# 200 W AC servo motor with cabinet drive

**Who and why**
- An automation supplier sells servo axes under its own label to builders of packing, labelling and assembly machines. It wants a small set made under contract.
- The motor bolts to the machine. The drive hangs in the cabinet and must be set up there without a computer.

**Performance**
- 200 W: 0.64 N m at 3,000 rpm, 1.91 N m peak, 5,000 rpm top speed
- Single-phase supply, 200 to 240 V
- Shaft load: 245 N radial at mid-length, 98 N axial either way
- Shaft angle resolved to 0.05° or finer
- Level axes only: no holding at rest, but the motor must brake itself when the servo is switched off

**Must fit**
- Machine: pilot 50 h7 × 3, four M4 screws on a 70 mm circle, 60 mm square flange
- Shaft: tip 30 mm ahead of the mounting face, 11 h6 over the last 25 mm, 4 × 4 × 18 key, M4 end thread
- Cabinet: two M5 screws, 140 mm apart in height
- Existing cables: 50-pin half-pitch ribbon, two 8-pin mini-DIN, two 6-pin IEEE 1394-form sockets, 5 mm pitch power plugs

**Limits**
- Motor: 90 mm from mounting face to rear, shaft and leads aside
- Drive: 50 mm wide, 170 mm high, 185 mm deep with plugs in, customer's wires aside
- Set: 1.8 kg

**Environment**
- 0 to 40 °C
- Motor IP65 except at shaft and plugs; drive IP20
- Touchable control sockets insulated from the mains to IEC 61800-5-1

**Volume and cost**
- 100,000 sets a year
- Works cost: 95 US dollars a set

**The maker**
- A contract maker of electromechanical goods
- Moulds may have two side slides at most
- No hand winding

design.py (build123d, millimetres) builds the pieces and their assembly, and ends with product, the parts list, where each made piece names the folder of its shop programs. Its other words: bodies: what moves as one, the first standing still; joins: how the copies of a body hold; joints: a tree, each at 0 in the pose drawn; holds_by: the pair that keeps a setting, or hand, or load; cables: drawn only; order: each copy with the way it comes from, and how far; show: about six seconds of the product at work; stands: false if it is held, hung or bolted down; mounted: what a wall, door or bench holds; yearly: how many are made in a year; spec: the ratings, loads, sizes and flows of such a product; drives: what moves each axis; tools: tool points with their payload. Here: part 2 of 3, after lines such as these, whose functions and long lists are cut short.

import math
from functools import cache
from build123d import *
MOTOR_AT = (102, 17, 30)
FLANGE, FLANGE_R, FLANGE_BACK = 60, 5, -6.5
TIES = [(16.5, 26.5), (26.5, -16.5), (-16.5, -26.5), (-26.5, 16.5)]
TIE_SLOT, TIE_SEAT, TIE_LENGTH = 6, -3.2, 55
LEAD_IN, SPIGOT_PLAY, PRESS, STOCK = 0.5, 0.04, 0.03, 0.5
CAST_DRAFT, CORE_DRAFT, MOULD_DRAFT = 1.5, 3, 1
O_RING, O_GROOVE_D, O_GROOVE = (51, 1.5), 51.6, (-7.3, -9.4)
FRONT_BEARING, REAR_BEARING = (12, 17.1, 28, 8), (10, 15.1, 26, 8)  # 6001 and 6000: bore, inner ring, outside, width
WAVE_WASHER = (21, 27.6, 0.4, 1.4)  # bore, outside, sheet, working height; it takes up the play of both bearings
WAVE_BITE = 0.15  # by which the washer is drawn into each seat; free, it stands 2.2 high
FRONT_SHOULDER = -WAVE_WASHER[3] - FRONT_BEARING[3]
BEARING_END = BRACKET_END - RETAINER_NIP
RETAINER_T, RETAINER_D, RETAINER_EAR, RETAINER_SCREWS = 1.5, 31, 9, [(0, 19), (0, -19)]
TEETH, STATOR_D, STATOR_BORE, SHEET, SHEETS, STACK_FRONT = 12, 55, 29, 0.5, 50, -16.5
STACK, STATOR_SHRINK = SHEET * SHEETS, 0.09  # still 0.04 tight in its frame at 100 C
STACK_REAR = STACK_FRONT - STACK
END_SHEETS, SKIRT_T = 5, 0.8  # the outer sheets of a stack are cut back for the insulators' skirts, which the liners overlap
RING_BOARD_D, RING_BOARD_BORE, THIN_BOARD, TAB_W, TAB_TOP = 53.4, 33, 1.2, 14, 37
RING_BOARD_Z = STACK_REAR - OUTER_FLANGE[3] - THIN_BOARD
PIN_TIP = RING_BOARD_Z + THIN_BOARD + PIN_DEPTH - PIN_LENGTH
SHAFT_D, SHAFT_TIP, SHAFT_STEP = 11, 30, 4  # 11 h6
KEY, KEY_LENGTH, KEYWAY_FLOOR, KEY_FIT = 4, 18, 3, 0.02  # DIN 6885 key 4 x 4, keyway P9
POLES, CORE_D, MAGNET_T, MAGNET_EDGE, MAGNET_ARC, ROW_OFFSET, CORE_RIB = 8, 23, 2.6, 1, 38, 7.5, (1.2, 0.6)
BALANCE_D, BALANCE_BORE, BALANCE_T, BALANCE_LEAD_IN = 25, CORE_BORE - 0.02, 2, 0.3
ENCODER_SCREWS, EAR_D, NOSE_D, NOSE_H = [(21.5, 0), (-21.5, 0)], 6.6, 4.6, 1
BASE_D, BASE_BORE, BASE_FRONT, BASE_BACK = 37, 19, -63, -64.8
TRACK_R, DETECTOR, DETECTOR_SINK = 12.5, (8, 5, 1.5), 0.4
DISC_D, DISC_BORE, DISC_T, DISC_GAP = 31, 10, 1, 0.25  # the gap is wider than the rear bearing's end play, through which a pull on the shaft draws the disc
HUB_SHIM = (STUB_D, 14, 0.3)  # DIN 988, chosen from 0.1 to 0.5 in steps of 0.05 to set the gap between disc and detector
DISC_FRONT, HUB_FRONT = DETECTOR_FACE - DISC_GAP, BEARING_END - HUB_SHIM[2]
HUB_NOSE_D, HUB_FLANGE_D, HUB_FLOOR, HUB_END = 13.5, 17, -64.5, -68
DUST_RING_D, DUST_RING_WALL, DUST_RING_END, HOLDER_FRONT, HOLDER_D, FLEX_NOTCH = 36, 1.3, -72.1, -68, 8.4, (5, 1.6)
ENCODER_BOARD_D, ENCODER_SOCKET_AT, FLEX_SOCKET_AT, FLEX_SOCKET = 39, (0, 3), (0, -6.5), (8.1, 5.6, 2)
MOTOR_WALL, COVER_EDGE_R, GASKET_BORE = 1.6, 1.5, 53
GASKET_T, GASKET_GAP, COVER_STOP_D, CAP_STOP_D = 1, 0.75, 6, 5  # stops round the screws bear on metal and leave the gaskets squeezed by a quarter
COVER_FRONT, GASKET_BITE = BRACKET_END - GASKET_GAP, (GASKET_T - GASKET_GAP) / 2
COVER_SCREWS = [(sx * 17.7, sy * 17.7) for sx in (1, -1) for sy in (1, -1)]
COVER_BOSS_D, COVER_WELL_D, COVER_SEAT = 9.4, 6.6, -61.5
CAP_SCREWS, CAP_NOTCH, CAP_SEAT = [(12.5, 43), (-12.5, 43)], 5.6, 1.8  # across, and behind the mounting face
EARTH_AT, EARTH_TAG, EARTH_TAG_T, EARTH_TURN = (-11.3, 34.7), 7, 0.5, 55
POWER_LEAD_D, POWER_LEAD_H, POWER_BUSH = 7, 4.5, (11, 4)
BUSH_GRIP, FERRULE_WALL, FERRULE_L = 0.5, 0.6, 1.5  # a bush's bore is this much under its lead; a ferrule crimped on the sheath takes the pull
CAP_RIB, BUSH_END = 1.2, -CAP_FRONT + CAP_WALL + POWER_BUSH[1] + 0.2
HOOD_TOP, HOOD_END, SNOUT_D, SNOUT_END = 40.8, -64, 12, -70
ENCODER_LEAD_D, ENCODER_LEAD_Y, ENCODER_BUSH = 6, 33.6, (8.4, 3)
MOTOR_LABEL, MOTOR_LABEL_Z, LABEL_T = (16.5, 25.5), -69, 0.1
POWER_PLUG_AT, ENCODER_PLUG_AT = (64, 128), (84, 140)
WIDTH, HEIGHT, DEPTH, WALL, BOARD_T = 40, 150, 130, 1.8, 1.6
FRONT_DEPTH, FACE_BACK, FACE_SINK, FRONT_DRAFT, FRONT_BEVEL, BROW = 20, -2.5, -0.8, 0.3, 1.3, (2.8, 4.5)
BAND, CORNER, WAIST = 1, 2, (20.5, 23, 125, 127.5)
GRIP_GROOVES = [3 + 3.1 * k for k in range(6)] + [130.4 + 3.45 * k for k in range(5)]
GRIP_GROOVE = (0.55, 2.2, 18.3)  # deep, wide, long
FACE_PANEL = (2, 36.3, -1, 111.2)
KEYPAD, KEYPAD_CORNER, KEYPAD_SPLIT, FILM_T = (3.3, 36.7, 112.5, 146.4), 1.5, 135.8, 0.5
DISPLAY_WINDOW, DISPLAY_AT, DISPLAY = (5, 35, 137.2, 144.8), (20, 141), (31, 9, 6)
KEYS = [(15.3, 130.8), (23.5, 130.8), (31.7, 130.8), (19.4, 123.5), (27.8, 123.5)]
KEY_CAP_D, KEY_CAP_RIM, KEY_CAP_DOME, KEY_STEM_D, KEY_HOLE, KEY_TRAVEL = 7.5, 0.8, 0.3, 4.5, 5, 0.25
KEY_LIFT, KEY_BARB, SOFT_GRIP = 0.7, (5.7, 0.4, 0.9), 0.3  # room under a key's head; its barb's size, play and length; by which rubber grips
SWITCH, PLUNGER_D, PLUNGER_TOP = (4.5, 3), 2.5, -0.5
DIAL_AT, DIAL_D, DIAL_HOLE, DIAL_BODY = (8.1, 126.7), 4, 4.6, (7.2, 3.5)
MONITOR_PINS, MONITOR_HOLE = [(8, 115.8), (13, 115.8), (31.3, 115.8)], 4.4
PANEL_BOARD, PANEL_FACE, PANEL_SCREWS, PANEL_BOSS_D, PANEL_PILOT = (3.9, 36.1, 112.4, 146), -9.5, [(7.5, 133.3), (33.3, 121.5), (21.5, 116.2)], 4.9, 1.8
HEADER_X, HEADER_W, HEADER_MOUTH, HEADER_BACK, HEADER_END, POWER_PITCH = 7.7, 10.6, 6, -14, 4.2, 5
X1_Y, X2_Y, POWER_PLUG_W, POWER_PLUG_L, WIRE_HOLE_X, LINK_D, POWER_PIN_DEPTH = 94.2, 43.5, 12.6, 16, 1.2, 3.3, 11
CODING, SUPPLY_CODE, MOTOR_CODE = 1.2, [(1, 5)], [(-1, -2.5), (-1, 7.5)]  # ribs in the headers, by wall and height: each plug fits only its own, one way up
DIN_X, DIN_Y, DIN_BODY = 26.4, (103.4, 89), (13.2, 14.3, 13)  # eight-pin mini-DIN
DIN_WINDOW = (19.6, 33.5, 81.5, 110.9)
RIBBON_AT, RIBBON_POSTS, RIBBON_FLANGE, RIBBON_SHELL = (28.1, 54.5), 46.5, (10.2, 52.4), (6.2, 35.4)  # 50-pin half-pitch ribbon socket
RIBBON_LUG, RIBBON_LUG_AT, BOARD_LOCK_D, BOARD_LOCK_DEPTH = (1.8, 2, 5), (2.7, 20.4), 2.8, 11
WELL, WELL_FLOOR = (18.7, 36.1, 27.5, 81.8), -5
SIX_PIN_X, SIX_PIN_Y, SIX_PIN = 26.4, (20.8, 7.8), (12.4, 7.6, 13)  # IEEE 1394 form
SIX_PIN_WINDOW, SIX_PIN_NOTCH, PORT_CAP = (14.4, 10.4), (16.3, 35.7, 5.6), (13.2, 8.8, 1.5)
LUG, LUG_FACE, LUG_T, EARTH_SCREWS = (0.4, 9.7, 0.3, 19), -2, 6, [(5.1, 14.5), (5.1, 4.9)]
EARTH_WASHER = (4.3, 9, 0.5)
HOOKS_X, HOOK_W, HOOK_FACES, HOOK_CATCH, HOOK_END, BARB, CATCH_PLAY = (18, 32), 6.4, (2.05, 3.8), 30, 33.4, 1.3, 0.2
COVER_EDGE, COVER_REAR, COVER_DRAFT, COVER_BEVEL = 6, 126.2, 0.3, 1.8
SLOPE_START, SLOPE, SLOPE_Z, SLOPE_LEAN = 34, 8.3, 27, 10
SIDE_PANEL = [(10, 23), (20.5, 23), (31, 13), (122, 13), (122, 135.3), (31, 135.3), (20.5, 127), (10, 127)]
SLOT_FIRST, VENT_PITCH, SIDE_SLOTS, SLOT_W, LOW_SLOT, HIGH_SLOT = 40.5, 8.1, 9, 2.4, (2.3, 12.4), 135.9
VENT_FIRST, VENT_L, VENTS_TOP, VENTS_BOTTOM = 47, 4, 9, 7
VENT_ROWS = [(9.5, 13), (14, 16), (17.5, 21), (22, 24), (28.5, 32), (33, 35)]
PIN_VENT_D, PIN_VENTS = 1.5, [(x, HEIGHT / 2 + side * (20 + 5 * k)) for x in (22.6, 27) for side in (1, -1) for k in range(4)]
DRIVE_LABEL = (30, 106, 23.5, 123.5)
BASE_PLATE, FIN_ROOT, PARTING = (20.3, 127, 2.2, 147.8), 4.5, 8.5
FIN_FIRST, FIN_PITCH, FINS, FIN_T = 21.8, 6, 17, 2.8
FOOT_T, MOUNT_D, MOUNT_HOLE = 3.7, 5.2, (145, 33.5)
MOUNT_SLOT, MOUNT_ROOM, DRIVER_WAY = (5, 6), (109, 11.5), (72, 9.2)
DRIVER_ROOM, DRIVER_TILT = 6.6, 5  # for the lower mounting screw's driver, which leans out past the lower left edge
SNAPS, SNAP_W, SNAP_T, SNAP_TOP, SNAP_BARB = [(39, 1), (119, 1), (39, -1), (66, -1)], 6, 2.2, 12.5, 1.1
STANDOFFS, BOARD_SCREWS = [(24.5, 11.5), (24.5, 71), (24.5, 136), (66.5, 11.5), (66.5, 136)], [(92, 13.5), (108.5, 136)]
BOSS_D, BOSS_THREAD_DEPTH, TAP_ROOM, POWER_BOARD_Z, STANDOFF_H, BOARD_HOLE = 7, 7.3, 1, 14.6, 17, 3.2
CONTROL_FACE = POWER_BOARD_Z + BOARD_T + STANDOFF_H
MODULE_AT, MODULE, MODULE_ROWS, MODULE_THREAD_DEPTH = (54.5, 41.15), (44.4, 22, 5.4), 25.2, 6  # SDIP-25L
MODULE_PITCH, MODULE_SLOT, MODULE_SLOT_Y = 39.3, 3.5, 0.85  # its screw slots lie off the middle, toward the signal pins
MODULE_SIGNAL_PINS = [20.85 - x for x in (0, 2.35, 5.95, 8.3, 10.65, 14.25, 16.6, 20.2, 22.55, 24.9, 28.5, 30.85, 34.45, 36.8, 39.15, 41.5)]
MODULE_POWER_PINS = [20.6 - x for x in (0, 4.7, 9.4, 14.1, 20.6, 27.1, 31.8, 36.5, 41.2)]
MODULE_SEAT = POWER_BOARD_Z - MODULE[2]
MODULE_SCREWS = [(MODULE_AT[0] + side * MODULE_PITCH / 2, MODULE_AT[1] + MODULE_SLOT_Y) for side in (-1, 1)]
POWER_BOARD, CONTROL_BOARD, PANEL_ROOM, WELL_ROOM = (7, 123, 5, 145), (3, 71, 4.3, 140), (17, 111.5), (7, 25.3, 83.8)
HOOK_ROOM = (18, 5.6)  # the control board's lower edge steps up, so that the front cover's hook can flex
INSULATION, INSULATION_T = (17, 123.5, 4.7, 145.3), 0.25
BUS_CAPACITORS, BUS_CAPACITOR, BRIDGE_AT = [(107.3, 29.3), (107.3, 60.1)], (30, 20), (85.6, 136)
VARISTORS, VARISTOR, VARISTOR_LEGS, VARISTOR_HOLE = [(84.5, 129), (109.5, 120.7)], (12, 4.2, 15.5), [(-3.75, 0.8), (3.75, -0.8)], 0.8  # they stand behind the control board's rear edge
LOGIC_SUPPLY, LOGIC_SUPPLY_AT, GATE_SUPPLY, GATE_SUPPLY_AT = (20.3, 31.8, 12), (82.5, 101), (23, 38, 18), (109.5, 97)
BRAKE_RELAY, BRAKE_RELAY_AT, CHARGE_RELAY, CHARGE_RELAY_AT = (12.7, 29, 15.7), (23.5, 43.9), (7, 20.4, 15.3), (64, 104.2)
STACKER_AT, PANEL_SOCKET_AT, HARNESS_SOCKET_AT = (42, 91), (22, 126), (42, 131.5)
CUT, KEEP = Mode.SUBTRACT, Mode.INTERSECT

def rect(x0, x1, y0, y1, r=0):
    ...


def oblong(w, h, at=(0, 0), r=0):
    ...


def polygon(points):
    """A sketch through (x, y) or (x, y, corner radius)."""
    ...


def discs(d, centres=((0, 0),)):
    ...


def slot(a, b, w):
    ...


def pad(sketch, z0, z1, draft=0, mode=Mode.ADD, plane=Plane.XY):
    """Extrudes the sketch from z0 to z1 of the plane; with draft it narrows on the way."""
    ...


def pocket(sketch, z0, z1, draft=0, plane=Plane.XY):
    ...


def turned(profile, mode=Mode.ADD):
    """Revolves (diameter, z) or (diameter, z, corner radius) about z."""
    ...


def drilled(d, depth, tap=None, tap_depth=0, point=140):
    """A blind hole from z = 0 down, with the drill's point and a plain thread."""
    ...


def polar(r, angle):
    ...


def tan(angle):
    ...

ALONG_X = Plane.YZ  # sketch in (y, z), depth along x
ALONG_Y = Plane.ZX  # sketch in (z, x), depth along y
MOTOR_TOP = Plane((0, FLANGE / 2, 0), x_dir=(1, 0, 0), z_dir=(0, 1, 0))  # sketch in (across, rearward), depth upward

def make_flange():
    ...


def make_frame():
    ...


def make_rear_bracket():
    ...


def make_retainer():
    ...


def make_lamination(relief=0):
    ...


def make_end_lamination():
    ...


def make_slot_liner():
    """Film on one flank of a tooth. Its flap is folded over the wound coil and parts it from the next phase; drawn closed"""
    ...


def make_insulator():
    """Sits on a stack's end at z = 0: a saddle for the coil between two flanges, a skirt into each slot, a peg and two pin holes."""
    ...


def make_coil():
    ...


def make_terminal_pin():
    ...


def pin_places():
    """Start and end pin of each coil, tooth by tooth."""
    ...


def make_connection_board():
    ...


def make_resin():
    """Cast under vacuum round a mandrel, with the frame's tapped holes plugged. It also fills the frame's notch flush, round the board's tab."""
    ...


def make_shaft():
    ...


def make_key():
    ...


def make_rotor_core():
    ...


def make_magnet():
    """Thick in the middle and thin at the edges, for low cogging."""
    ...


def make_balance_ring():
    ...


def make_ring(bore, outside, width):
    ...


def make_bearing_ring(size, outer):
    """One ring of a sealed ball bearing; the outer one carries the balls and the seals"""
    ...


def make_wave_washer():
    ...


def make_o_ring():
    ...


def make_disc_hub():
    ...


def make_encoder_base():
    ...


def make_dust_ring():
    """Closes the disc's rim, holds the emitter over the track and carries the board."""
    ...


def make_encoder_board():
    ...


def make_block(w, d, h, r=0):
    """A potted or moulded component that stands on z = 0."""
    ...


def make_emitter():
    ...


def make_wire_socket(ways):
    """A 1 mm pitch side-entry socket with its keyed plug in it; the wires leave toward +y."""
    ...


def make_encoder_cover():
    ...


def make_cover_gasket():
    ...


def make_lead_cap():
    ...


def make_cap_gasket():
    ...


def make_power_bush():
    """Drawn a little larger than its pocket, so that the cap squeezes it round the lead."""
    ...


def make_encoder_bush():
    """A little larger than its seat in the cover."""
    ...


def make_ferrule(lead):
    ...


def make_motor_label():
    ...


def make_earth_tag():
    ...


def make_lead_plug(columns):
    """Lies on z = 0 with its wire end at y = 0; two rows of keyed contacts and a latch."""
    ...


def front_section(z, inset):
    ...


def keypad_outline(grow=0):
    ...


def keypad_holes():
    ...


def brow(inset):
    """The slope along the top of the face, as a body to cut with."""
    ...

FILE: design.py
def front_room(wall=WALL):
    with BuildPart() as room:
        loft([front_section(-FRONT_DEPTH, wall), front_section(FACE_BACK, wall + FRONT_DRAFT)], ruled=True)
        add(brow(wall - 0.3), mode=CUT)
    return room.part


@cache
def front_openings():
    """Recesses and windows, all formed from the outside."""
    well_back = WELL_FLOOR - 1.6
    with BuildPart() as openings:
        pad(rect(*FACE_PANEL), 0, FACE_SINK)
        pad(keypad_outline(0.1), 0, -FILM_T)
        pad(keypad_holes() + rect(*DISPLAY_WINDOW, 0.5), 0, FACE_BACK, MOULD_DRAFT)
        for y, ways in ((X1_Y, 4), (X2_Y, 6)):
            pad(oblong(HEADER_W + 0.5, ways * POWER_PITCH + 2 * HEADER_END + 2, (HEADER_X + 0.05, y), 0.8), FACE_SINK, FACE_BACK, MOULD_DRAFT)
        pad(rect(*WELL), FACE_SINK, WELL_FLOOR, CORE_DRAFT)
        pad(rect(*DIN_WINDOW), FACE_SINK, well_back, MOULD_DRAFT)
        pad(rect(RIBBON_AT[0] - RIBBON_FLANGE[0] / 2 - 0.2, DIN_WINDOW[1] - 0.1, RIBBON_AT[1] - RIBBON_FLANGE[1] / 2 - 0.2, DIN_WINDOW[2] + 1), WELL_FLOOR, well_back)
        for y in SIX_PIN_Y:
            pad(oblong(*SIX_PIN_WINDOW, (SIX_PIN_X, y)) + rect(*SIX_PIN_NOTCH[:2], y - SIX_PIN_NOTCH[2] / 2, y + SIX_PIN_NOTCH[2] / 2), FACE_SINK, FACE_BACK)
            pad(rect(SIX_PIN_NOTCH[0], SIX_PIN_X, y - SIX_PIN_NOTCH[2] / 2, y + SIX_PIN_NOTCH[2] / 2), FACE_BACK, WELL_FLOOR, CORE_DRAFT)
        pad(oblong(SIX_PIN_NOTCH[2], 2, (SIX_PIN_X, SIX_PIN_Y[1] + SIX_PIN_WINDOW[1] / 2)), FACE_SINK, FACE_BACK)
        pad(rect(-2, LUG[1] + 0.6, -2, LUG[3] + 0.7), 0, -FRONT_DEPTH, 0.6)  # the earth lug stands in this corner
    return openings.part


def front_hook(x):
    """A snap arm on the bottom wall."""
    with BuildPart() as hook:
        pad(rect(x - HOOK_W / 2, x + HOOK_W / 2, *HOOK_FACES), FACE_BACK + 0.5, -HOOK_END, 0.55)
        pad(rect(x - HOOK_W / 2, x + HOOK_W / 2, 1.5, HOOK_FACES[1] - 1), FACE_BACK + 0.2, -FRONT_DEPTH, 0.55)
        root = HOOK_FACES[0] + 0.5
        pad(polygon([(root, -HOOK_CATCH), (BARB, -HOOK_CATCH), (BARB, -HOOK_CATCH - 0.6), (root, -HOOK_END)]), x - HOOK_W / 2 + 0.5, x + HOOK_W / 2 - 0.5, plane=ALONG_X)
    return hook.part


def make_front_cover():
    deep, wide, long = GRIP_GROOVE
    with BuildPart() as cover:
        loft([front_section(-FRONT_DEPTH, 0), front_section(-FRONT_BEVEL, FRONT_DRAFT), front_section(0, FRONT_DRAFT + FRONT_BEVEL)], ruled=True)
        add(brow(0), mode=CUT)
        for y in GRIP_GROOVES:  # saw-tooth grips at the corners, save the one that is cut away for the earth lug
            for side in (1, -1):
                x, up = WIDTH / 2 + side * (WIDTH / 2 - BAND - FRONT_DRAFT - deep), math.copysign(1, y - HEIGHT / 2)
                pocket(polygon([(x, y), (x + side * 3 * deep, y + up * 0.8), (x + side * 3 * deep, y - up * wide)]), 0, -long, 0.6)
        add(front_room(), mode=CUT)
        pad(rect(WELL[0] - 1.6, WIDTH - 1, WELL[2] - 1.4, WELL[3] + 1.6), FACE_BACK, WELL_FLOOR - 1.6, MOULD_DRAFT)
        for y in SIX_PIN_Y:  # the left notch of each window is a walled recess
            pad(rect(SIX_PIN_NOTCH[0] - 1.3, SIX_PIN_X - SIX_PIN[0] / 2 - 0.3, y - SIX_PIN_NOTCH[2] / 2 - 1.3, y + SIX_PIN_NOTCH[2] / 2 + 1.3), FACE_BACK, WELL_FLOOR - 1.3, MOULD_DRAFT)
        pad(discs(PANEL_BOSS_D, PANEL_SCREWS), FACE_BACK, PANEL_FACE, MOULD_DRAFT)
        pocket(discs(PANEL_PILOT, PANEL_SCREWS), PANEL_FACE, FACE_BACK - 0.5, MOULD_DRAFT / 2)
        for x in HOOKS_X:
            add([front_hook(x), front_hook(x).mirror(ALONG_Y.offset(HEIGHT / 2))])
        add(front_openings(), mode=CUT)
    return cover.part


def make_overlay():
    with BuildPart() as overlay:
        pad((keypad_outline() & rect(0, WIDTH, 0, KEYPAD_SPLIT)) - keypad_holes(), 0, FILM_T)
    return overlay.part


def make_window():
    with BuildPart() as window:
        pad(keypad_outline() & rect(0, WIDTH, KEYPAD_SPLIT + 0.05, HEIGHT), 0, FILM_T)
    return window.part


def make_key_cap():
    """z = 0 under the head. The barb is pushed through the front cover and keeps the key captive."""
    barb, play, long = KEY_BARB
    floor, catch = PLUNGER_TOP - KEY_LIFT, FACE_BACK - play - KEY_LIFT
    with BuildPart() as cap:
        with BuildSketch(Plane.XZ):
            with BuildLine():
                r, stem, socket, end = KEY_CAP_D / 2, KEY_STEM_D / 2, (PLUNGER_D - SOFT_GRIP) / 2, catch - long
                Polyline((r - 0.05, KEY_CAP_RIM), (r, 0), (stem, 0), (stem, catch), (barb / 2, catch), (barb / 2, catch - 0.3), (stem, end),
                         (socket, end), (socket, floor), (0, floor), (0, KEY_CAP_RIM + KEY_CAP_DOME))
                TangentArc((0, KEY_CAP_RIM + KEY_CAP_DOME), (r - 0.05, KEY_CAP_RIM), tangent=(1, 0))
            make_face()
        revolve(axis=Axis.Z)
    return cap.part


def six_pin_outline(inset=0):
    w, h, c = SIX_PIN[0] / 2 - inset, SIX_PIN[1] / 2 - inset, 2.2 - 0.6 * inset
    return polygon([(-w, -h, 0.5), (w - c, -h, 0.5), (w, c - h, 0.5), (w, h - c, 0.5), (w - c, h, 0.5), (-w, h, 0.5)])


def make_port_cap():
    """z = 0 on the socket's mouth."""
    w, h, t = PORT_CAP
    with BuildPart() as cap:
        pad(oblong(w, h, r=0.6) + oblong(2.4, 3, (0, h / 2)) + oblong(2.2, 2.4, (-3.3, -h / 2)) + oblong(2.2, 2.4, (2.7, -h / 2)), 0, t, MOULD_DRAFT)
        pad(six_pin_outline(0.6 - SOFT_GRIP / 2) - six_pin_outline(1.6), 0, -2.8)
    return cap.part


# ---------------------------------------------------------------- side cover and chassis
def slope_at(x):
    """The height of the side cover's falling shoulder."""
    return HEIGHT - COVER_DRAFT - (x - SLOPE_START) * tan(SLOPE)


def case_body(inset):
    """The side cover's outside, or its room."""
    side, knee, rear = WIDTH - BAND - inset, WIDTH - BAND - COVER_BEVEL - 0.4 * inset, COVER_REAR - inset
    bevel = side - knee
    with BuildPart() as body:
        lower = [(inset, COVER_EDGE), (inset + COVER_DRAFT, knee), (inset + COVER_DRAFT + bevel, side)]
        pad(polygon(lower + [(HEIGHT - y, z) for y, z in lower[::-1]]), FRONT_DEPTH - 2, rear, plane=ALONG_X)
        pocket(polygon([(COVER_EDGE, rear), (knee, rear - COVER_DRAFT), (side + 1, rear - COVER_DRAFT - bevel - 1), (side + 1, DEPTH), (COVER_EDGE, DEPTH)]), 0, HEIGHT, plane=ALONG_Y)
        y, z = slope_at(0) - inset, SLOPE_Z - inset * (1 - tan(SLOPE_LEAN))
        scoop = polygon([(y + 0.1, z), (y - 0.1, knee), (y - 1.1 - bevel, side + 1), (y + 20, side + 1), (y + 20, z - 20 * tan(SLOPE_LEAN))])
        extrude(ALONG_X * scoop, amount=DEPTH + 10, dir=(1, -tan(SLOPE), 0), mode=CUT)  # clears the mounting screw
        panel = offset(polygon(SIDE_PANEL), -0.5 * inset, kind=Kind.INTERSECTION, mode=Mode.PRIVATE) if inset else polygon(SIDE_PANEL)
        pad(panel, side, side + BAND, 50)
    return body.part


def make_drive_label():
    with BuildPart() as label:
        pad(rect(*DRIVE_LABEL, 1), 0, LABEL_T)
    return label.part


def side_notches():
    with BuildPart() as notches:
        pad(rect(COVER_REAR - 5, DEPTH, WALL + 0.1, HEIGHT - WALL - 0.1), COVER_EDGE, PARTING + 0.1)  # stops on the chassis plate
        pad(rect(MOUNT_ROOM[0], DEPTH, -1, MOUNT_ROOM[1]), COVER_EDGE, MOUNT_ROOM[1], MOULD_DRAFT)  # clears the lower mounting screw
        pad(rect(DRIVER_WAY[0], DEPTH, -1, 2 * WALL), COVER_EDGE, DRIVER_WAY[1], MOULD_DRAFT)  # and its driver
    return notches.part


def side_slots():
    with BuildPart() as slots:
        for k in range(SIDE_SLOTS):
            x = SLOT_FIRST + k * VENT_PITCH
            for y0, y1 in (LOW_SLOT, (HIGH_SLOT, slope_at(x + SLOT_W / 2) - WALL - 0.4)):
                pad(rect(x - SLOT_W / 2, x + SLOT_W / 2, y0, y1), WIDTH - BAND, WIDTH - BAND - 2 * WALL, 2)
        pad(discs(PIN_VENT_D, PIN_VENTS), WIDTH, WIDTH - 2 * WALL, 2)
    return slots.part


def make_side_cover():
    top, bottom = (HEIGHT + 1, HEIGHT - 20), (-1, 2 * WALL)
    with BuildPart() as cover:
        add(case_body(0))
        add(case_body(WALL), mode=CUT)
        pocket(polygon([(0, 0), (0, FRONT_DEPTH + 0.05), (WIDTH + 1, FRONT_DEPTH + 0.45), (WIDTH + 1, 0)]), -1, HEIGHT + 1, plane=ALONG_Y)  # open to the front
        add(side_notches(), mode=CUT)
        add(side_slots(), mode=CUT)
        for through, rows, count in ((top, VENT_ROWS, VENTS_TOP), (bottom, VENT_ROWS[1:], VENTS_BOTTOM)):
            holes = [rect(z0, z1, VENT_FIRST + k * VENT_PITCH - VENT_L / 2, VENT_FIRST + k * VENT_PITCH + VENT_L / 2) for z0, z1 in rows for k in range(count)]
            pocket(Sketch(holes), *through, plane=ALONG_Y)
        for through, side in (((HEIGHT + 1, HEIGHT - 2 * WALL), 1), (bottom, -1)):
            holes = [rect(z - HOOK_W / 2 + 0.3, z + HOOK_W / 2 - 0.3, HOOK_CATCH - CATCH_PLAY, HOOK_END + 0.5) for z in HOOKS_X]
            holes += [rect(PARTING - CATCH_PLAY, SNAP_TOP + 0.2, x - SNAP_W / 2, x + SNAP_W / 2) for x, s in SNAPS if s == side]
            pocket(Sketch(holes), *through, plane=ALONG_Y)
    return cover.part


def plate_edge(x):
    """The heat sink's lower edge rises toward the rear, so that a straight driver reaches the lower mounting screw."""
    share = (x - DRIVER_WAY[0]) / (MOUNT_ROOM[0] - DRIVER_WAY[0])
    return BASE_PLATE[2] + (MOUNT_ROOM[1] - BASE_PLATE[2]) * min(max(share, 0), 1)


def driver_relief():
    """Bevels the heat sink's lower left edge along the driver's way."""
    start, lean = DEPTH - FOOT_T - 1, math.sqrt(2) * tan(DRIVER_TILT)
    reach = sum(MOUNT_SLOT) + DRIVER_ROOM / math.sqrt(2)
    with BuildPart() as relief:
        extrude(ALONG_X.offset(start) * polygon([(-5, -5), (reach + 5, -5), (-5, reach + 5)]), amount=start - FRONT_DEPTH, dir=(-1, -lean / 2, -lean / 2))
    return relief.part


def mounting_holes():
    with BuildPart() as holes:
        pad(discs(MOUNT_D + 0.3, [MOUNT_HOLE]), DEPTH, DEPTH - FOOT_T, 2, plane=ALONG_X)
        pad(slot((-MOUNT_SLOT[0], MOUNT_SLOT[1]), MOUNT_SLOT, MOUNT_D + 0.3), DEPTH, DEPTH - FOOT_T, 2, plane=ALONG_X)
    return holes.part


@cache
def chassis_casting():
    """The heat sink with its foot, bosses and earth lug; stock lies on the faces that are milled."""
    x0, x1, y0, y1 = BASE_PLATE
    left, right, low, high = LUG
    with BuildPart() as chassis:
        pad(polygon([(x0, y0), (DRIVER_WAY[0], y0), MOUNT_ROOM, (x1, MOUNT_ROOM[1]), (x1, y1), (x0, y1)]), PARTING, FIN_ROOT, CAST_DRAFT)
        fins = [FIN_FIRST + k * FIN_PITCH for k in range(FINS)]
        pad(Sketch([rect(x - FIN_T / 2, x + FIN_T / 2, plate_edge(x + FIN_T / 2) + 0.15, y1 - 0.1) for x in fins]), FIN_ROOT, 0, CORE_DRAFT)
        add(driver_relief(), mode=CUT)
        foot = [(0, CORNER, FOOT_T - 0.3), (CORNER, 0.2, FOOT_T - 0.2), (PARTING, 0, FOOT_T), (WIDTH - CORNER, 0.5, FOOT_T - 0.55), (WIDTH, 0.5 + CORNER, FOOT_T - 0.6)]
        loft([Pos(0, 0, z) * rect(DEPTH - t, DEPTH, inset, HEIGHT - inset) for z, inset, t in foot], ruled=True)
        add(mounting_holes(), mode=CUT)
        pad(rect(LUG_FACE - STOCK, FRONT_DEPTH - 0.2, low, high) + rect(0, x0 + 0.5, y0, high), PARTING, left, CAST_DRAFT)
        pad(rect(LUG_FACE - STOCK, LUG_FACE + LUG_T, low, high), PARTING, right, CAST_DRAFT)
        pocket(rect(LUG_FACE + LUG_T, x0 - 1.5, low + 2, high - 2, 1), left, PARTING - 1.3, CORE_DRAFT)
        pocket(polygon([(low - 1, left + 3.4), (low - 1, left - 1), (low + 3.4, left - 1)]), LUG_FACE - 1, x0 + 0.5, plane=ALONG_X)
        pad(oblong(MODULE[0] + 3, MODULE[1] - 3, MODULE_AT, 2), PARTING, MODULE_SEAT + STOCK, CORE_DRAFT)
        bridges = [min(fins, key=lambda fin: abs(fin + FIN_PITCH / 2 - x)) + FIN_PITCH / 2 for x, _ in MODULE_SCREWS]
        pad(Sketch([oblong(FIN_PITCH, BOSS_D, (x, MODULE_SCREWS[0][1])) for x in bridges]), FIN_ROOT, 0.5, CORE_DRAFT)  # take the module's screws
        pad(discs(BOSS_D, STANDOFFS + BOARD_SCREWS), PARTING, POWER_BOARD_Z + STOCK, CORE_DRAFT)
        for x, side in SNAPS:  # barbs for the side cover
            y = y1 if side > 0 else y0
            barb = [(y - side * SNAP_T, PARTING), (y + side * SNAP_BARB, PARTING), (y + side * (SNAP_BARB - 0.03), PARTING + 0.8), (y - side * 0.1, SNAP_TOP), (y - side * (SNAP_T - 0.2), SNAP_TOP)]
            with BuildPart():
                pad(polygon(barb), x - SNAP_W, x + SNAP_W, plane=ALONG_X)
                pad(oblong(SNAP_W - 0.3, 10, (x, y)), PARTING, SNAP_TOP, CORE_DRAFT, KEEP)
    return chassis.part


def make_chassis():
    with BuildPart() as chassis:
        add(chassis_casting())
        pocket(rect(LUG_FACE - 1, LUG_FACE, -1, LUG[3] + 1), 0, LUG[1])
        pocket(oblong(MODULE[0] + 5, MODULE[1], MODULE_AT), MODULE_SEAT, MODULE_SEAT + 1)
        pocket(discs(BOSS_D + 1, STANDOFFS + BOARD_SCREWS), POWER_BOARD_Z, POWER_BOARD_Z + 1)
        pocket(discs(4, [(y, z) for z, y in EARTH_SCREWS]), LUG_FACE, LUG_FACE + LUG_T + 1, plane=ALONG_X)
        add([Pos(x, y, POWER_BOARD_Z) * drilled(2.5, BOSS_THREAD_DEPTH + TAP_ROOM, 3, BOSS_THREAD_DEPTH) for x, y in STANDOFFS + BOARD_SCREWS], mode=CUT)
        add([Pos(x, y, MODULE_SEAT) * drilled(2.5, MODULE_THREAD_DEPTH + TAP_ROOM, 3, MODULE_THREAD_DEPTH) for x, y in MODULE_SCREWS], mode=CUT)
    return chassis.part


def make_insulation():
    x0, x1, y0, y1 = INSULATION
    notch = (MOUNT_ROOM[0], MOUNT_ROOM[1] + 0.5)
    with BuildPart() as sheet:
        pad(polygon([(x0, y0, 1), (notch[0], y0, 1), (*notch, 1), (x1, notch[1], 1), (x1, y1, 1), (x0, y1, 1)]), 0, INSULATION_T)
        pocket(discs(BOSS_D + 0.3, STANDOFFS + BOARD_SCREWS) + oblong(MODULE[0] + 3.5, MODULE[1] - 2.5, MODULE_AT, 2), 0, INSULATION_T)
    return sheet.part


# ---------------------------------------------------------------- boards of the drive
def make_power_board():
    x0, x1, y0, y1 = POWER_BOARD
    with BuildPart() as board:
        pad(polygon([(x0, y0, 1), (x1, y0, 1), (x1, y1, 1), (PANEL_ROOM[0], y1, 1), (*PANEL_ROOM, 1), (x0, PANEL_ROOM[1], 1)]), 0, BOARD_T)
        pocket(discs(BOARD_HOLE, STANDOFFS + BOARD_SCREWS) + discs(7, MODULE_SCREWS), 0, BOARD_T)
        pocket(discs(2, [(x + side * 5, y) for x, y in BUS_CAPACITORS for side in (1, -1)]), 0, BOARD_T)  # for the heavy leads
        pocket(discs(1.5, [(MODULE_AT[0] + x, MODULE_AT[1] - MODULE_ROWS / 2) for x in MODULE_POWER_PINS]), 0, BOARD_T)
        pocket(discs(VARISTOR_HOLE, [(x + dx, y + dy) for x, y in VARISTORS for dx, dy in VARISTOR_LEGS]), 0, BOARD_T)
        pocket(discs(1.6, [(BRIDGE_AT[0] + (k - 1.5) * 5.08, BRIDGE_AT[1]) for k in range(4)]), 0, BOARD_T)
    return board.part


def make_control_board():
    """Its parts face the power board, so that x runs forward."""
    x0, x1, y0, y1 = CONTROL_BOARD
    back, low, high = WELL_ROOM
    outline = [(x0, y0), (HOOK_ROOM[0] - 3, y0), HOOK_ROOM, (x1, HOOK_ROOM[1]), (x1, y1), (PANEL_ROOM[0], y1), PANEL_ROOM, (x0, PANEL_ROOM[1]), (x0, high), (back, high), (back, low), (x0, low)]
    with BuildPart() as board:
        pad(polygon([(-x, y, 1) for x, y in outline]), 0, BOARD_T)
        pocket(discs(BOARD_HOLE, [(-x, y) for x, y in STANDOFFS]), 0, BOARD_T)
        pocket(discs(BOARD_LOCK_D, [(-BOARD_LOCK_DEPTH, RIBBON_AT[1] + side * RIBBON_POSTS / 2) for side in (1, -1)]), 0, BOARD_T)
    return board.part


def make_panel_board():
    with BuildPart() as board:
        pad(rect(*PANEL_BOARD, 1) - discs(2.4, PANEL_SCREWS), 0, BOARD_T)
    return board.part

# ---------------------------------------------------------------- bought parts of the drive
def make_power_module():
    """Its cooling face, which is greased, on z = 0; the leads rise to the board."""
    w, d, h = MODULE
    with BuildPart() as module:
        pad(oblong(w, d, r=1), 0, h)
        for side, pins, wide in ((1, MODULE_SIGNAL_PINS, 0.6), (-1, MODULE_POWER_PINS, 1.2)):
            pocket(slot((side * MODULE_PITCH / 2, MODULE_SLOT_Y), (side * w, MODULE_SLOT_Y), MODULE_SLOT), 0, h)
            lead = polygon([(side * y, z) for y, z in ((d / 2 - 1, 2.5), (MODULE_ROWS / 2 + 0.25, 2.5), (MODULE_ROWS / 2 + 0.25, h), (MODULE_ROWS / 2 - 0.25, h), (MODULE_ROWS / 2 - 0.25, 3), (d / 2 - 1, 3))])
            for x in pins:
                pad(lead, x - wide / 2, x + wide / 2, plane=ALONG_X)
    return module.part


def make_bus_capacitor():
    d, h = BUS_CAPACITOR
    with BuildPart() as can:
        turned([(0, 0), (d, 0), (d, 2), (d - 1.4, 3), (d, 4), (d, h, 1), (d - 5, h), (d - 5, h - 0.3), (0, h - 0.3)])
    return can.part


def make_varistor():
    """An upright disc on two legs."""
    d, t, high = VARISTOR
    with BuildPart() as varistor:
        pad(discs(d, [(high - d / 2, 0)]), -t / 2, t / 2, plane=ALONG_Y)
        fillet(varistor.edges().filter_by(GeomType.CIRCLE), t / 3)
        pad(discs(VARISTOR_HOLE - 0.1, VARISTOR_LEGS), -BOARD_T - 1, high - d / 2)
    return varistor.part


def make_stacker(high, pins):
    """One half of the 2 x 10 board connector, 2.54 pitch."""
    places = [((k - 4.5) * 2.54, row * 1.27) for k in range(10) for row in (-1, 1)]
    with BuildPart() as half:
        pad(oblong(25.4, 5), 0, high)
        if pins:
            pad(Sketch([oblong(0.64, 0.64, at) for at in places]), high, high + pins)
        else:
            pocket(Sketch([oblong(0.64, 0.64, at) for at in places]), high, high - 6.5)
    return half.part


def make_standoff():
    with BuildPart() as standoff:
        with BuildSketch():
            RegularPolygon(2.5, 6, major_radius=False)
        extrude(amount=STANDOFF_H)
        pad(discs(3), 0, -8)
        pocket(discs(3), STANDOFF_H, STANDOFF_H - 8)
    return standoff.part


def coding_ribs(code, play=0):
    return Sketch([oblong(2 * CODING + play, CODING + play, (wall * (HEADER_W / 2 - 1.3), y)) for wall, y in code])


def make_header(ways, code):
    """A right-angle power header; z = 0 at the drive's face, its foot toward +x."""
    half = ways * POWER_PITCH / 2 + HEADER_END
    with BuildPart() as header:
        pad(oblong(HEADER_W, 2 * half, r=1.5), HEADER_BACK, HEADER_MOUTH)
        pad(rect(0, POWER_BOARD_Z - HEADER_X, -half + 2, half - 2), HEADER_BACK, -POWER_BOARD[0] - 0.5)
        pocket(oblong(HEADER_W - 2.6, ways * POWER_PITCH) - coding_ribs(code), HEADER_MOUTH, -3)
        for side in (1, -1):  # nibs for the plug's latches
            pad(polygon([(side * (half - 0.1), 3), (side * (half + 0.6), 3), (side * (half - 0.1), 5)]), -3, 1, plane=ALONG_X)
    return header.part


def make_power_plug(ways, code):
    """A spring-clamp plug; z = 0 on the header's mouth."""
    half, right = ways * POWER_PITCH / 2, HEADER_W / 2
    rows = [(k - (ways - 1) / 2) * POWER_PITCH for k in range(ways)]
    end = half + HEADER_END
    with BuildPart() as plug:
        pad(rect(right - POWER_PLUG_W, right, -half, half, 0.5), 0, POWER_PLUG_L)
        pad(oblong(HEADER_W - 2.8, 2 * half - 0.2) - coding_ribs(code, 0.4), 0, -8.5)
        pocket(Sketch([oblong(3.3, 3.3, (-4.4, y)) for y in rows]), POWER_PLUG_L, POWER_PLUG_L - 6)  # for the release lever
        pocket(Sketch([oblong(4.6, 4.2, (WIRE_HOLE_X, y), 0.8) for y in rows]), POWER_PLUG_L, POWER_PLUG_L - 1.5, 10)
        pocket(discs(LINK_D, [(WIRE_HOLE_X, y) for y in rows]), POWER_PLUG_L, POWER_PLUG_L - 9)
        pocket(Sketch([oblong(2.4, long, (y, z)) for y in rows for long, z in ((2, 12.5), (4, 6))]), right, right - 0.8, plane=ALONG_X)
        pocket(oblong(3, 3, (POWER_PITCH * 1.5, 8)), right - POWER_PLUG_W, right - POWER_PLUG_W + 1, plane=ALONG_X)  # keeps the lever
        for side in (1, -1):
            pad(rect(-4.5, 2.5, *sorted((side * (half - 0.1), side * (end + 0.6))), 0.8), 0.1, 4.5)
            latch = [(end, 3), (end + 2, 3), (end + 2, -4.6), (end + 0.9, -4.6), (end + 0.05, -3.5), (end + 0.05, -3.05), (end + 0.75, -3.05), (end + 0.75, 0.1), (end, 0.1)]
            pad(polygon([(side * y, z) for y, z in latch]), -3, 1, plane=ALONG_X)
    return plug.part


def make_wire_link():
    """Bridges two neighbouring ways; z = 0 on the plug's face."""
    half, bulge, reach = POWER_PITCH / 2, 3.3, 13.5
    with BuildPart() as link:
        with BuildLine() as path:
            Line((0, half, -8), (0, half, 1))
            Spline((0, half, 1), (0, bulge, reach - bulge), tangents=((0, 0, 1), (0, 0, 1)))
            ThreePointArc((0, bulge, reach - bulge), (0, 0, reach), (0, -bulge, reach - bulge))
            Spline((0, -bulge, reach - bulge), (0, -half, 1), tangents=((0, 0, -1), (0, 0, -1)))
            Line((0, -half, 1), (0, -half, -8))
        sweep(Pos(0, half, -8) * discs(LINK_D), path.line)
    return link.part


def make_release_lever():
    """Comes with the plugs and is kept on the lower one; x = 0 on the plug's side."""
    with BuildPart() as lever:
        pad(polygon([(-2.5, -4), (2.5, -4), (2.5, 2), (5, 4, 1), (5, 10.5, 2.5), (-5, 10.5, 2.5), (-5, 4, 1), (-2.5, 2)]), 0, -2.4, plane=ALONG_X)
        pad(oblong(3 + PRESS, 3), 0, 1, plane=ALONG_X)
    return lever.part


def make_din_body():
    w, h, long = DIN_BODY
    pins = [(x, y) for x, ys in ((-2, (-1.3, 1.3)), (0.1, (-2.6, 0.6, 2.6)), (2.2, (-2.2, 0, 2.2))) for y in ys]
    with BuildPart() as body:
        pad(rect(CONTROL_FACE - DIN_X - w, CONTROL_FACE - DIN_X, -h / 2, h / 2), 0, -long)
        pocket(discs(10.8) - discs(8.2), 0, -8)
        pocket(discs(1.2, pins) + rect(-4.5, -3.1, -0.9, 0.9), 0, -6)
        add(make_din_shield(), mode=CUT)
    return body.part


def make_din_shield():
    with BuildPart() as shield:
        pad(discs(10.8) - discs(9.8) - rect(-6, 0, -1.6, 1.6), -0.1, -8)
        pad(rect(-1, 1, 5, 6.4) + rect(-1, 1, -6.4, -5), -7.5, -8)  # lances hold it in the body
    return shield.part


def ribbon_outline(inset=0):
    w, h = RIBBON_SHELL[0] / 2 - inset, RIBBON_SHELL[1] / 2 - inset
    return polygon([(-w, -h, 1.4 - inset), (w, 1.4 - h, 1.4 - inset), (w, h - 1.4, 1.4 - inset), (-w, h, 1.4 - inset)])


def make_ribbon_shell():
    """z = 0 on the flange, which stands a little above the floor of its well."""
    with BuildPart() as shell:
        pad(oblong(*RIBBON_FLANGE), 0, -10)
        pad(ribbon_outline() - ribbon_outline(0.45), 0, 5.5)
        posts = [(0, RIBBON_POSTS / 2), (0, -RIBBON_POSTS / 2)]
        for side in (1, -1):  # two lugs and a slot take each latch of the plug
            pad(Sketch([oblong(*RIBBON_LUG[:2], (x, side * RIBBON_LUG_AT[1])) for x in (RIBBON_LUG_AT[0], -RIBBON_LUG_AT[0])]), 0, RIBBON_LUG[2])
            pocket(oblong(2 * RIBBON_LUG_AT[0], 0.8, (0, side * (RIBBON_LUG_AT[1] - 1.5))), 0, -2)
        locks = discs(BOARD_LOCK_D - 0.2, [(y, -BOARD_LOCK_DEPTH - RIBBON_FACE) for _, y in posts])  # soldered into the board's earthed holes
        pad(locks, RIBBON_FLANGE[0] / 2, RIBBON_FLANGE[0] / 2 + BOARD_T + 0.8, plane=ALONG_X)
        pocket(discs(2.6, posts), 0, -4)
        pocket(discs(3.2, posts), -4, -10)  # the posts are swaged from behind
        add(make_ribbon_insert(), mode=CUT)
    return shell.part


def make_ribbon_insert():
    with BuildPart() as insert:
        pad(ribbon_outline(0.45), -1, 5.3)
        pad(oblong(*RIBBON_SHELL), -1, -3)  # held behind the flange
        pocket(oblong(1.8, 32.2), 5.3, 1)
        pocket(Sketch([oblong(3.2, 0.6, (0, (k - 12) * 1.27)) for k in range(25)]), 5.3, 1)
    return insert.part


def make_ribbon_post():
    with BuildPart() as post:
        turned([(0, -5), (3.2, -5), (3.2, -4), (2.6, -4), (2.6, 0), (3.8, 0), (3.8, 1.2, 0.4), (2, 1.2), (2, -2), (0, -2)])
    return post.part


def make_six_pin_shell():
    with BuildPart() as shell:
        pad(six_pin_outline(), 0, -SIX_PIN[2])
        pocket(six_pin_outline(0.6), 0, 1 - SIX_PIN[2])
        pad(rect(SIX_PIN[0] / 2 - 0.3, CONTROL_FACE - SIX_PIN_X, -1.4, 1.4), -4, -SIX_PIN[2])
        add(make_six_pin_insert(), mode=CUT)
    return shell.part


def make_six_pin_insert():
    with BuildPart() as insert:
        pad(six_pin_outline(0.6), 1 - SIX_PIN[2], -3.2)
        pad(oblong(6.4, 1.8, (-0.4, 0)), -3.2, -0.8)
        pad(oblong(3, SIX_PIN[1]), -8, -10)  # lugs hold it in the shell
    return insert.part


def make_display():
    w, h, high = DISPLAY
    with BuildPart() as display:
        pad(oblong(w, h), 0, high)
        bars = [oblong(2.2, 0.5, (0, y)) for y in (-2.8, 0, 2.8)] + [oblong(0.5, 2.1, (x, y)) for x in (-1.45, 1.45) for y in (-1.4, 1.4)]
        pocket(Sketch([Pos((k - 2.5) * 5, 0) * bar for k in range(6) for bar in bars]), high, high - 0.15)
    return display.part


def make_switch_body(side, high, bore):
    with BuildPart() as body:
        pad(oblong(side, side), 0, high)
        pocket(discs(bore + 0.1), high, high - 1.5)
    return body.part


def make_plunger():
    with BuildPart() as plunger:
        pad(discs(PLUNGER_D), SWITCH[1] - 1.5 + KEY_TRAVEL, PLUNGER_TOP - PANEL_FACE)
    return plunger.part


def make_dial():
    top = -FILM_T - PANEL_FACE
    with BuildPart() as dial:
        pad(discs(DIAL_D), DIAL_BODY[1] - 1.45, top)
        pocket(slot(polar(1.3, 65), polar(-1.3, 65), 0.6), top, top - 1)
    return dial.part


def make_monitor_pin():
    high = -FILM_T - PANEL_FACE
    with BuildPart() as pin:
        turned([(0, 0), (2.4, 0), (2.4, 1), (1.2, 1), (1.2, high - 1.2), (2.2, high - 1.2), (2.2, high, 0.4), (0, high)])
    return pin.part


def make_screw(d, length, head, high, socket=0):
    """A socket head if the key's size is given, else a pan head with a cross recess."""
    with BuildPart() as screw:
        turned([(0, -length), (0.8 * d, -length), (d, 0.12 * d - length), (d, 0), (head, 0), (head, high, 0.25 if high >= d else 0.55 * high), (0, high)])
        if socket:
            with BuildSketch(Plane.XY.offset(high)):
                RegularPolygon(socket / 2, 6, major_radius=False)
            extrude(amount=-0.55 * high, mode=CUT)
        else:
            pocket(oblong(0.5 * head, 0.12 * head) + oblong(0.12 * head, 0.5 * head), high, 0.4 * high)
    return screw.part


# ---------------------------------------------------------------- the set, as it stands
MOTOR = Location(MOTOR_AT, (90, 0, 0))
CAP = MOTOR * MOTOR_TOP.location * Pos(0, 0, GASKET_GAP)
FRONT = Location((0, 0, 0), (90, 0, 0))
SIDE = Plane.YZ.location
POWER = SIDE * Pos(0, 0, POWER_BOARD_Z + BOARD_T)
CONTROL = Plane((CONTROL_FACE + BOARD_T, 0, 0), x_dir=(0, -1, 0), z_dir=(-1, 0, 0)).location
PANEL = FRONT * Pos(0, 0, PANEL_FACE)
READ_HEAD = MOTOR * Rot(0, 0, 180)  # under the shaft, away from the lead
ENCODER = MOTOR * Pos(0, 0, DUST_RING_END) * Rot(0, 180, 0)
OVER = Rot(0, 180, 0)
RIBBON_FACE, SOCKET_FACE = WELL_FLOOR + 0.5, -0.3
PLUG_FACE = HEADER_MOUTH + POWER_PLUG_L

if __name__ == "__main__":
    teeth = [MOTOR * Rot(0, 0, k * 360 / TEETH) for k in range(TEETH)]
    rows = [MOTOR * Pos(0, 0, STACK_FRONT - (k + 1) * STACK / 2) * Rot(0, 0, k * ROW_OFFSET) for k in range(2)]
    lamination, end_lamination = make_lamination(), make_end_lamination()
    liner, insulator, coil, pin = make_slot_liner(), make_insulator(), make_coil(), make_terminal_pin()
    core, magnet, balance_ring = make_rotor_core(), make_magnet(), make_balance_ring()
    tie_screw, cover_screw = make_screw(3, TIE_LENGTH, 5.5, 3, 2.5), make_screw(3, 8, 5.5, 3, 2.5)
    short_screw, long_screw, board_screw = make_screw(3, 6, 5.6, 2.4), make_screw(3, 10, 5.6, 2.4), make_screw(3, 6, 5.7, 1.65, 2)
    encoder_screw, cap_screw, earth_screw, panel_screw = make_screw(2.5, 20, 5, 2.1), make_screw(2.5, 6, 5, 2.1), make_screw(4, 8, 8, 3.1), make_screw(2.2, 6.5, 4.2, 1.8)
    standoff, capacitor, varistor, earth_washer = make_standoff(), make_bus_capacitor(), make_varistor(), make_ring(*EARTH_WASHER)
    key_cap, switch, plunger, monitor_pin = make_key_cap(), make_switch_body(*SWITCH, PLUNGER_D), make_plunger(), make_monitor_pin()
    din_body, din_shield, six_pin_shell, six_pin_insert, post = make_din_body(), make_din_shield(), make_six_pin_shell(), make_six_pin_insert(), make_ribbon_post()
    harness_socket = make_wire_socket(10)
    label_seat = FLANGE / 2 - (COVER_FRONT - MOTOR_LABEL_Z) * tan(MOULD_DRAFT)
    assembly = Compound(children=[
        MOTOR * make_flange(),  # Flange-1
        MOTOR * make_frame(),  # Frame-1
        MOTOR * make_rear_bracket(),  # Rear bracket-1
        MOTOR * Pos(0, 0, sum(O_GROOVE) / 2) * make_o_ring(),  # Flange O-ring-1
        *[MOTOR * Pos(x, y, TIE_SEAT) * tie_screw for x, y in TIES],  # Tie screw
        *[tooth * Pos(0, 0, STACK_REAR + k * SHEET) * lamination for tooth in teeth for k in range(END_SHEETS, SHEETS - END_SHEETS)],  # Tooth lamination
        *[tooth * Pos(0, 0, STACK_REAR + k * SHEET) * end_lamination for tooth in teeth for k in (*range(END_SHEETS), *range(SHEETS - END_SHEETS, SHEETS))],  # End lamination
        *[tooth * Pos(0, 0, STACK_REAR + STACK / 2) * side * liner for tooth in teeth for side in (Pos(), OVER)],  # Slot liner
        *[tooth * end * insulator for tooth in teeth for end in (Pos(0, 0, STACK_FRONT), Pos(0, 0, STACK_REAR) * OVER)],  # End insulator
        *[tooth * Pos(0, 0, STACK_REAR + STACK / 2) * coil for tooth in teeth],  # Stator coil
        *[MOTOR * Pos(x, y, PIN_TIP) * pin for x, y in pin_places()],  # Terminal pin
        MOTOR * Pos(0, 0, RING_BOARD_Z) * make_connection_board(),  # Connection board-1
        MOTOR * make_resin(),  # Stator resin-1
        MOTOR * make_shaft(),  # Shaft-1
        MOTOR * Pos(0, KEYWAY_FLOOR, SHAFT_TIP) * make_key(),  # Shaft key-1
        *[row * core for row in rows],  # Rotor core
        *[row * Rot(0, 0, k * 360 / POLES) * magnet for row in rows for k in range(POLES)],  # Rotor magnet
        *[MOTOR * Pos(0, 0, z) * balance_ring for z in (STACK_FRONT, STACK_REAR - BALANCE_T)],  # Balance ring
        MOTOR * Pos(0, 0, FRONT_SHOULDER) * make_bearing_ring(FRONT_BEARING, False),  # Front bearing inner-1
        MOTOR * Pos(0, 0, FRONT_SHOULDER) * make_bearing_ring(FRONT_BEARING, True),  # Front bearing outer-1
        MOTOR * Pos(0, 0, BEARING_END) * make_bearing_ring(REAR_BEARING, False),  # Rear bearing inner-1
        MOTOR * Pos(0, 0, BEARING_END) * make_bearing_ring(REAR_BEARING, True),  # Rear bearing outer-1
        MOTOR * Pos(0, 0, -WAVE_WASHER[3] - WAVE_BITE) * make_wave_washer(),  # Wave washer-1
        MOTOR * Pos(0, 0, BEARING_END - RETAINER_T) * make_retainer(),  # Bearing retainer-1
        *[MOTOR * Pos(x, y, BEARING_END - RETAINER_T) * OVER * short_screw for x, y in RETAINER_SCREWS],  # Retainer screw
        MOTOR * Pos(0, 0, HUB_FRONT) * make_ring(*HUB_SHIM),  # Hub shim-1
        MOTOR * make_disc_hub(),  # Disc hub-1
        MOTOR * Pos(0, 0, HUB_END) * OVER * make_screw(3, 8, 5.6, 2.4),  # Hub screw-1
        MOTOR * Pos(0, 0, DISC_FRONT - DISC_T) * make_ring(DISC_BORE, DISC_D, DISC_T),  # Code disc-1
        READ_HEAD * make_encoder_base(),  # Encoder base-1
        READ_HEAD * Pos(0, TRACK_R + 0.3, BASE_BACK + DETECTOR_SINK) * OVER * make_block(*DETECTOR),  # Encoder detector-1
        READ_HEAD * make_dust_ring(),  # Dust ring-1
        READ_HEAD * Pos(0, TRACK_R, DUST_RING_END) * make_emitter(),  # Encoder emitter-1
        ENCODER * make_encoder_board(),  # Encoder board-1
        ENCODER * Pos(*ENCODER_SOCKET_AT, THIN_BOARD) * make_wire_socket(5),  # Encoder lead socket-1
        ENCODER * Pos(*FLEX_SOCKET_AT, THIN_BOARD) * make_block(*FLEX_SOCKET),  # Detector socket-1
        *[ENCODER * Pos(x, y, THIN_BOARD) * encoder_screw for x, y in ENCODER_SCREWS],  # Encoder screw
        MOTOR * Pos(0, 0, COVER_FRONT - GASKET_BITE) * make_cover_gasket(),  # Cover gasket-1
        MOTOR * make_encoder_cover(),  # Encoder cover-1
        MOTOR * Pos(0, ENCODER_LEAD_Y, SNOUT_END + MOTOR_WALL) * make_encoder_bush(),  # Encoder lead bush-1
        MOTOR * Pos(0, ENCODER_LEAD_Y, SNOUT_END + MOTOR_WALL + ENCODER_BUSH[1]) * make_ferrule(ENCODER_LEAD_D),  # Encoder lead ferrule-1
        *[MOTOR * Pos(x, y, COVER_SEAT) * OVER * cover_screw for x, y in COVER_SCREWS],  # Cover screw
        MOTOR * Pos(label_seat, 0, MOTOR_LABEL_Z) * Rot(0, 90 + MOULD_DRAFT, 0) * make_motor_label(),  # Motor label-1
        CAP * Pos(0, 0, -GASKET_GAP - GASKET_BITE) * make_cap_gasket(),  # Cap gasket-1
        CAP * make_lead_cap(),  # Lead cap-1
        CAP * Pos(0, BUSH_END, POWER_LEAD_H) * Rot(90, 0, 0) * make_power_bush(),  # Power lead bush-1
        CAP * Pos(0, BUSH_END + FERRULE_L, POWER_LEAD_H) * Rot(90, 0, 0) * make_ferrule(POWER_LEAD_D),  # Power lead ferrule-1
        *[CAP * Pos(x, y, CAP_SEAT) * cap_screw for x, y in CAP_SCREWS],  # Cap screw
        CAP * Pos(*EARTH_AT, -GASKET_GAP) * Rot(0, 0, EARTH_TURN) * make_earth_tag(),  # Earth tag-1
        CAP * Pos(*EARTH_AT, EARTH_TAG_T - GASKET_GAP) * make_screw(2.5, 4, 5, 2.1),  # Motor earth screw-1
        Pos(*POWER_PLUG_AT) * make_lead_plug(2),  # Power lead plug-1
        Pos(*ENCODER_PLUG_AT) * make_lead_plug(3),  # Encoder lead plug-1
        SIDE * make_chassis(),  # Chassis-1
        SIDE * Pos(0, 0, PARTING) * make_insulation(),  # Insulating sheet-1
        SIDE * Pos(*MODULE_AT, MODULE_SEAT) * make_power_module(),  # Power module-1
        *[SIDE * Pos(x, y, POWER_BOARD_Z) * long_screw for x, y in MODULE_SCREWS],  # Module screw
        SIDE * Pos(0, 0, POWER_BOARD_Z) * make_power_board(),  # Power board-1
        *[POWER * Pos(x, y) * capacitor for x, y in BUS_CAPACITORS],  # Bus capacitor
        *[POWER * Pos(x, y) * varistor for x, y in VARISTORS],  # Varistor
        POWER * Pos(*LOGIC_SUPPLY_AT) * make_block(*LOGIC_SUPPLY, 1),  # Logic supply-1
        POWER * Pos(*GATE_SUPPLY_AT) * make_block(*GATE_SUPPLY, 1),  # Gate supply-1
        POWER * Pos(*BRAKE_RELAY_AT) * make_block(*BRAKE_RELAY, 0.5),  # Brake relay-1
        POWER * Pos(*CHARGE_RELAY_AT) * make_block(*CHARGE_RELAY, 0.5),  # Charging relay-1
        POWER * Pos(*STACKER_AT) * make_stacker(STANDOFF_H / 2, 6),  # Board header-1
        *[POWER * Pos(x, y) * standoff for x, y in STANDOFFS],  # Standoff
        *[POWER * Pos(x, y) * short_screw for x, y in BOARD_SCREWS],  # Power board screw
        FRONT * Pos(HEADER_X, X1_Y) * make_header(4, SUPPLY_CODE),  # Supply header-1
        FRONT * Pos(HEADER_X, X2_Y) * make_header(6, MOTOR_CODE),  # Motor header-1
        FRONT * Pos(HEADER_X, X1_Y, HEADER_MOUTH) * make_power_plug(4, SUPPLY_CODE),  # Supply plug-1
        FRONT * Pos(HEADER_X, X2_Y, HEADER_MOUTH) * make_power_plug(6, MOTOR_CODE),  # Motor plug-1
        FRONT * Pos(HEADER_X + WIRE_HOLE_X, X2_Y + POWER_PITCH, PLUG_FACE) * make_wire_link(),  # Wire link-1
        FRONT * Pos(HEADER_X + HEADER_W / 2 - POWER_PLUG_W, X2_Y + 1.5 * POWER_PITCH, HEADER_MOUTH + 8) * make_release_lever(),  # Release lever-1
        CONTROL * make_control_board(),  # Control board-1
        SIDE * Pos(*STACKER_AT, CONTROL_FACE) * OVER * make_stacker(STANDOFF_H / 2, 0),  # Board socket-1
        SIDE * Pos(*HARNESS_SOCKET_AT, CONTROL_FACE) * OVER * Rot(0, 0, -90) * harness_socket,  # Harness socket-1
        *[SIDE * Pos(x, y, CONTROL_FACE + BOARD_T) * board_screw for x, y in STANDOFFS],  # Control board screw
        *[FRONT * Pos(DIN_X, y, SOCKET_FACE) * din_body for y in DIN_Y],  # Serial socket
        *[FRONT * Pos(DIN_X, y, SOCKET_FACE) * din_shield for y in DIN_Y],  # Serial socket shield
        FRONT * Pos(*RIBBON_AT, RIBBON_FACE) * make_ribbon_shell(),  # Signal socket-1
        FRONT * Pos(*RIBBON_AT, RIBBON_FACE) * make_ribbon_insert(),  # Signal socket insert-1
        *[FRONT * Pos(RIBBON_AT[0], RIBBON_AT[1] + side * RIBBON_POSTS / 2, RIBBON_FACE) * post for side in (1, -1)],  # Signal socket post
        *[FRONT * Pos(SIX_PIN_X, y, SOCKET_FACE) * six_pin_shell for y in SIX_PIN_Y],  # Feedback socket
        *[FRONT * Pos(SIX_PIN_X, y, SOCKET_FACE) * six_pin_insert for y in SIX_PIN_Y],  # Feedback socket insert
        FRONT * Pos(SIX_PIN_X, SIX_PIN_Y[1], SOCKET_FACE) * make_port_cap(),  # Port cap-1
        SIDE * make_side_cover(),  # Side cover-1
        SIDE * Pos(0, 0, WIDTH) * make_drive_label(),  # Drive label-1
        FRONT * make_front_cover(),  # Front cover-1
        FRONT * Pos(0, 0, -FILM_T) * make_overlay(),  # Keypad overlay-1
        FRONT * Pos(0, 0, -FILM_T) * make_window(),  # Display window-1
        PANEL * Pos(0, 0, -BOARD_T) * make_panel_board(),  # Panel board-1
        *[PANEL * Pos(x, y, -BOARD_T) * OVER * panel_screw for x, y in PANEL_SCREWS],  # Panel screw
        PANEL * Pos(*PANEL_SOCKET_AT, -BOARD_T) * OVER * make_block(12, 3, 4.3),  # Panel socket-1
        PANEL * Pos(*DISPLAY_AT) * make_display(),  # Display-1
        *[PANEL * Pos(x, y) * switch for x, y in KEYS],  # Key switch
        *[PANEL * Pos(x, y) * plunger for x, y in KEYS],  # Key switch plunger
        *[FRONT * Pos(x, y, KEY_LIFT) * key_cap for x, y in KEYS],  # Key cap
        PANEL * Pos(*DIAL_AT) * make_switch_body(DIAL_BODY[0], DIAL_BODY[1], DIAL_D),  # Address switch-1
        PANEL * Pos(*DIAL_AT) * make_dial(),  # Address dial-1
        *[PANEL * Pos(x, y) * monitor_pin for x, y in MONITOR_PINS],  # Monitor pin
        *[FRONT * Pos(x, y, -LUG_FACE) * earth_washer for x, y in EARTH_SCREWS],  # Earth washer
        *[FRONT * Pos(x, y, EARTH_WASHER[2] - LUG_FACE) * earth_screw for x, y in EARTH_SCREWS],  # Earth screw
    ])


def copies(name, last, first=1):
    return [f"{name}-{k}" for k in range(first, last + 1)]


def made(folder, material, finish, **more):
    return {"folder": folder, "material": material, "finish": finish, **more}


def unit(name, material, finish, grams, **more):
    return {"bought": name, "material": material, "finish": finish, "grams": grams, **more}


def thread(d, pitch, start, end, male=False):
    return {"male": male, "d": d, "pitch": pitch, "from": list(start), "to": list(end)}


def put(names, way=None, travel=30, **more):
    return {"put": [names] if isinstance(names, str) else names, **({"from": list(way), "travel": travel} if way else {}), **more}


def on_motor(point, way):
    """A cable's point and heading, given across, up and along the shaft."""
    return ["frame", [MOTOR_AT[0] + point[0], MOTOR_AT[1] - point[2], MOTOR_AT[2] + point[1]], [way[0], -way[2], way[1]]]


FORE, AFT, UP, DOWN, RIGHT, LEFT = (0, -1, 0), (0, 1, 0), (0, 0, 1), (0, 0, -1), (1, 0, 0), (-1, 0, 0)


def outward(k, turn):
    x, z = polar(1, turn + k * 360 / TEETH)
    return x, 0, z
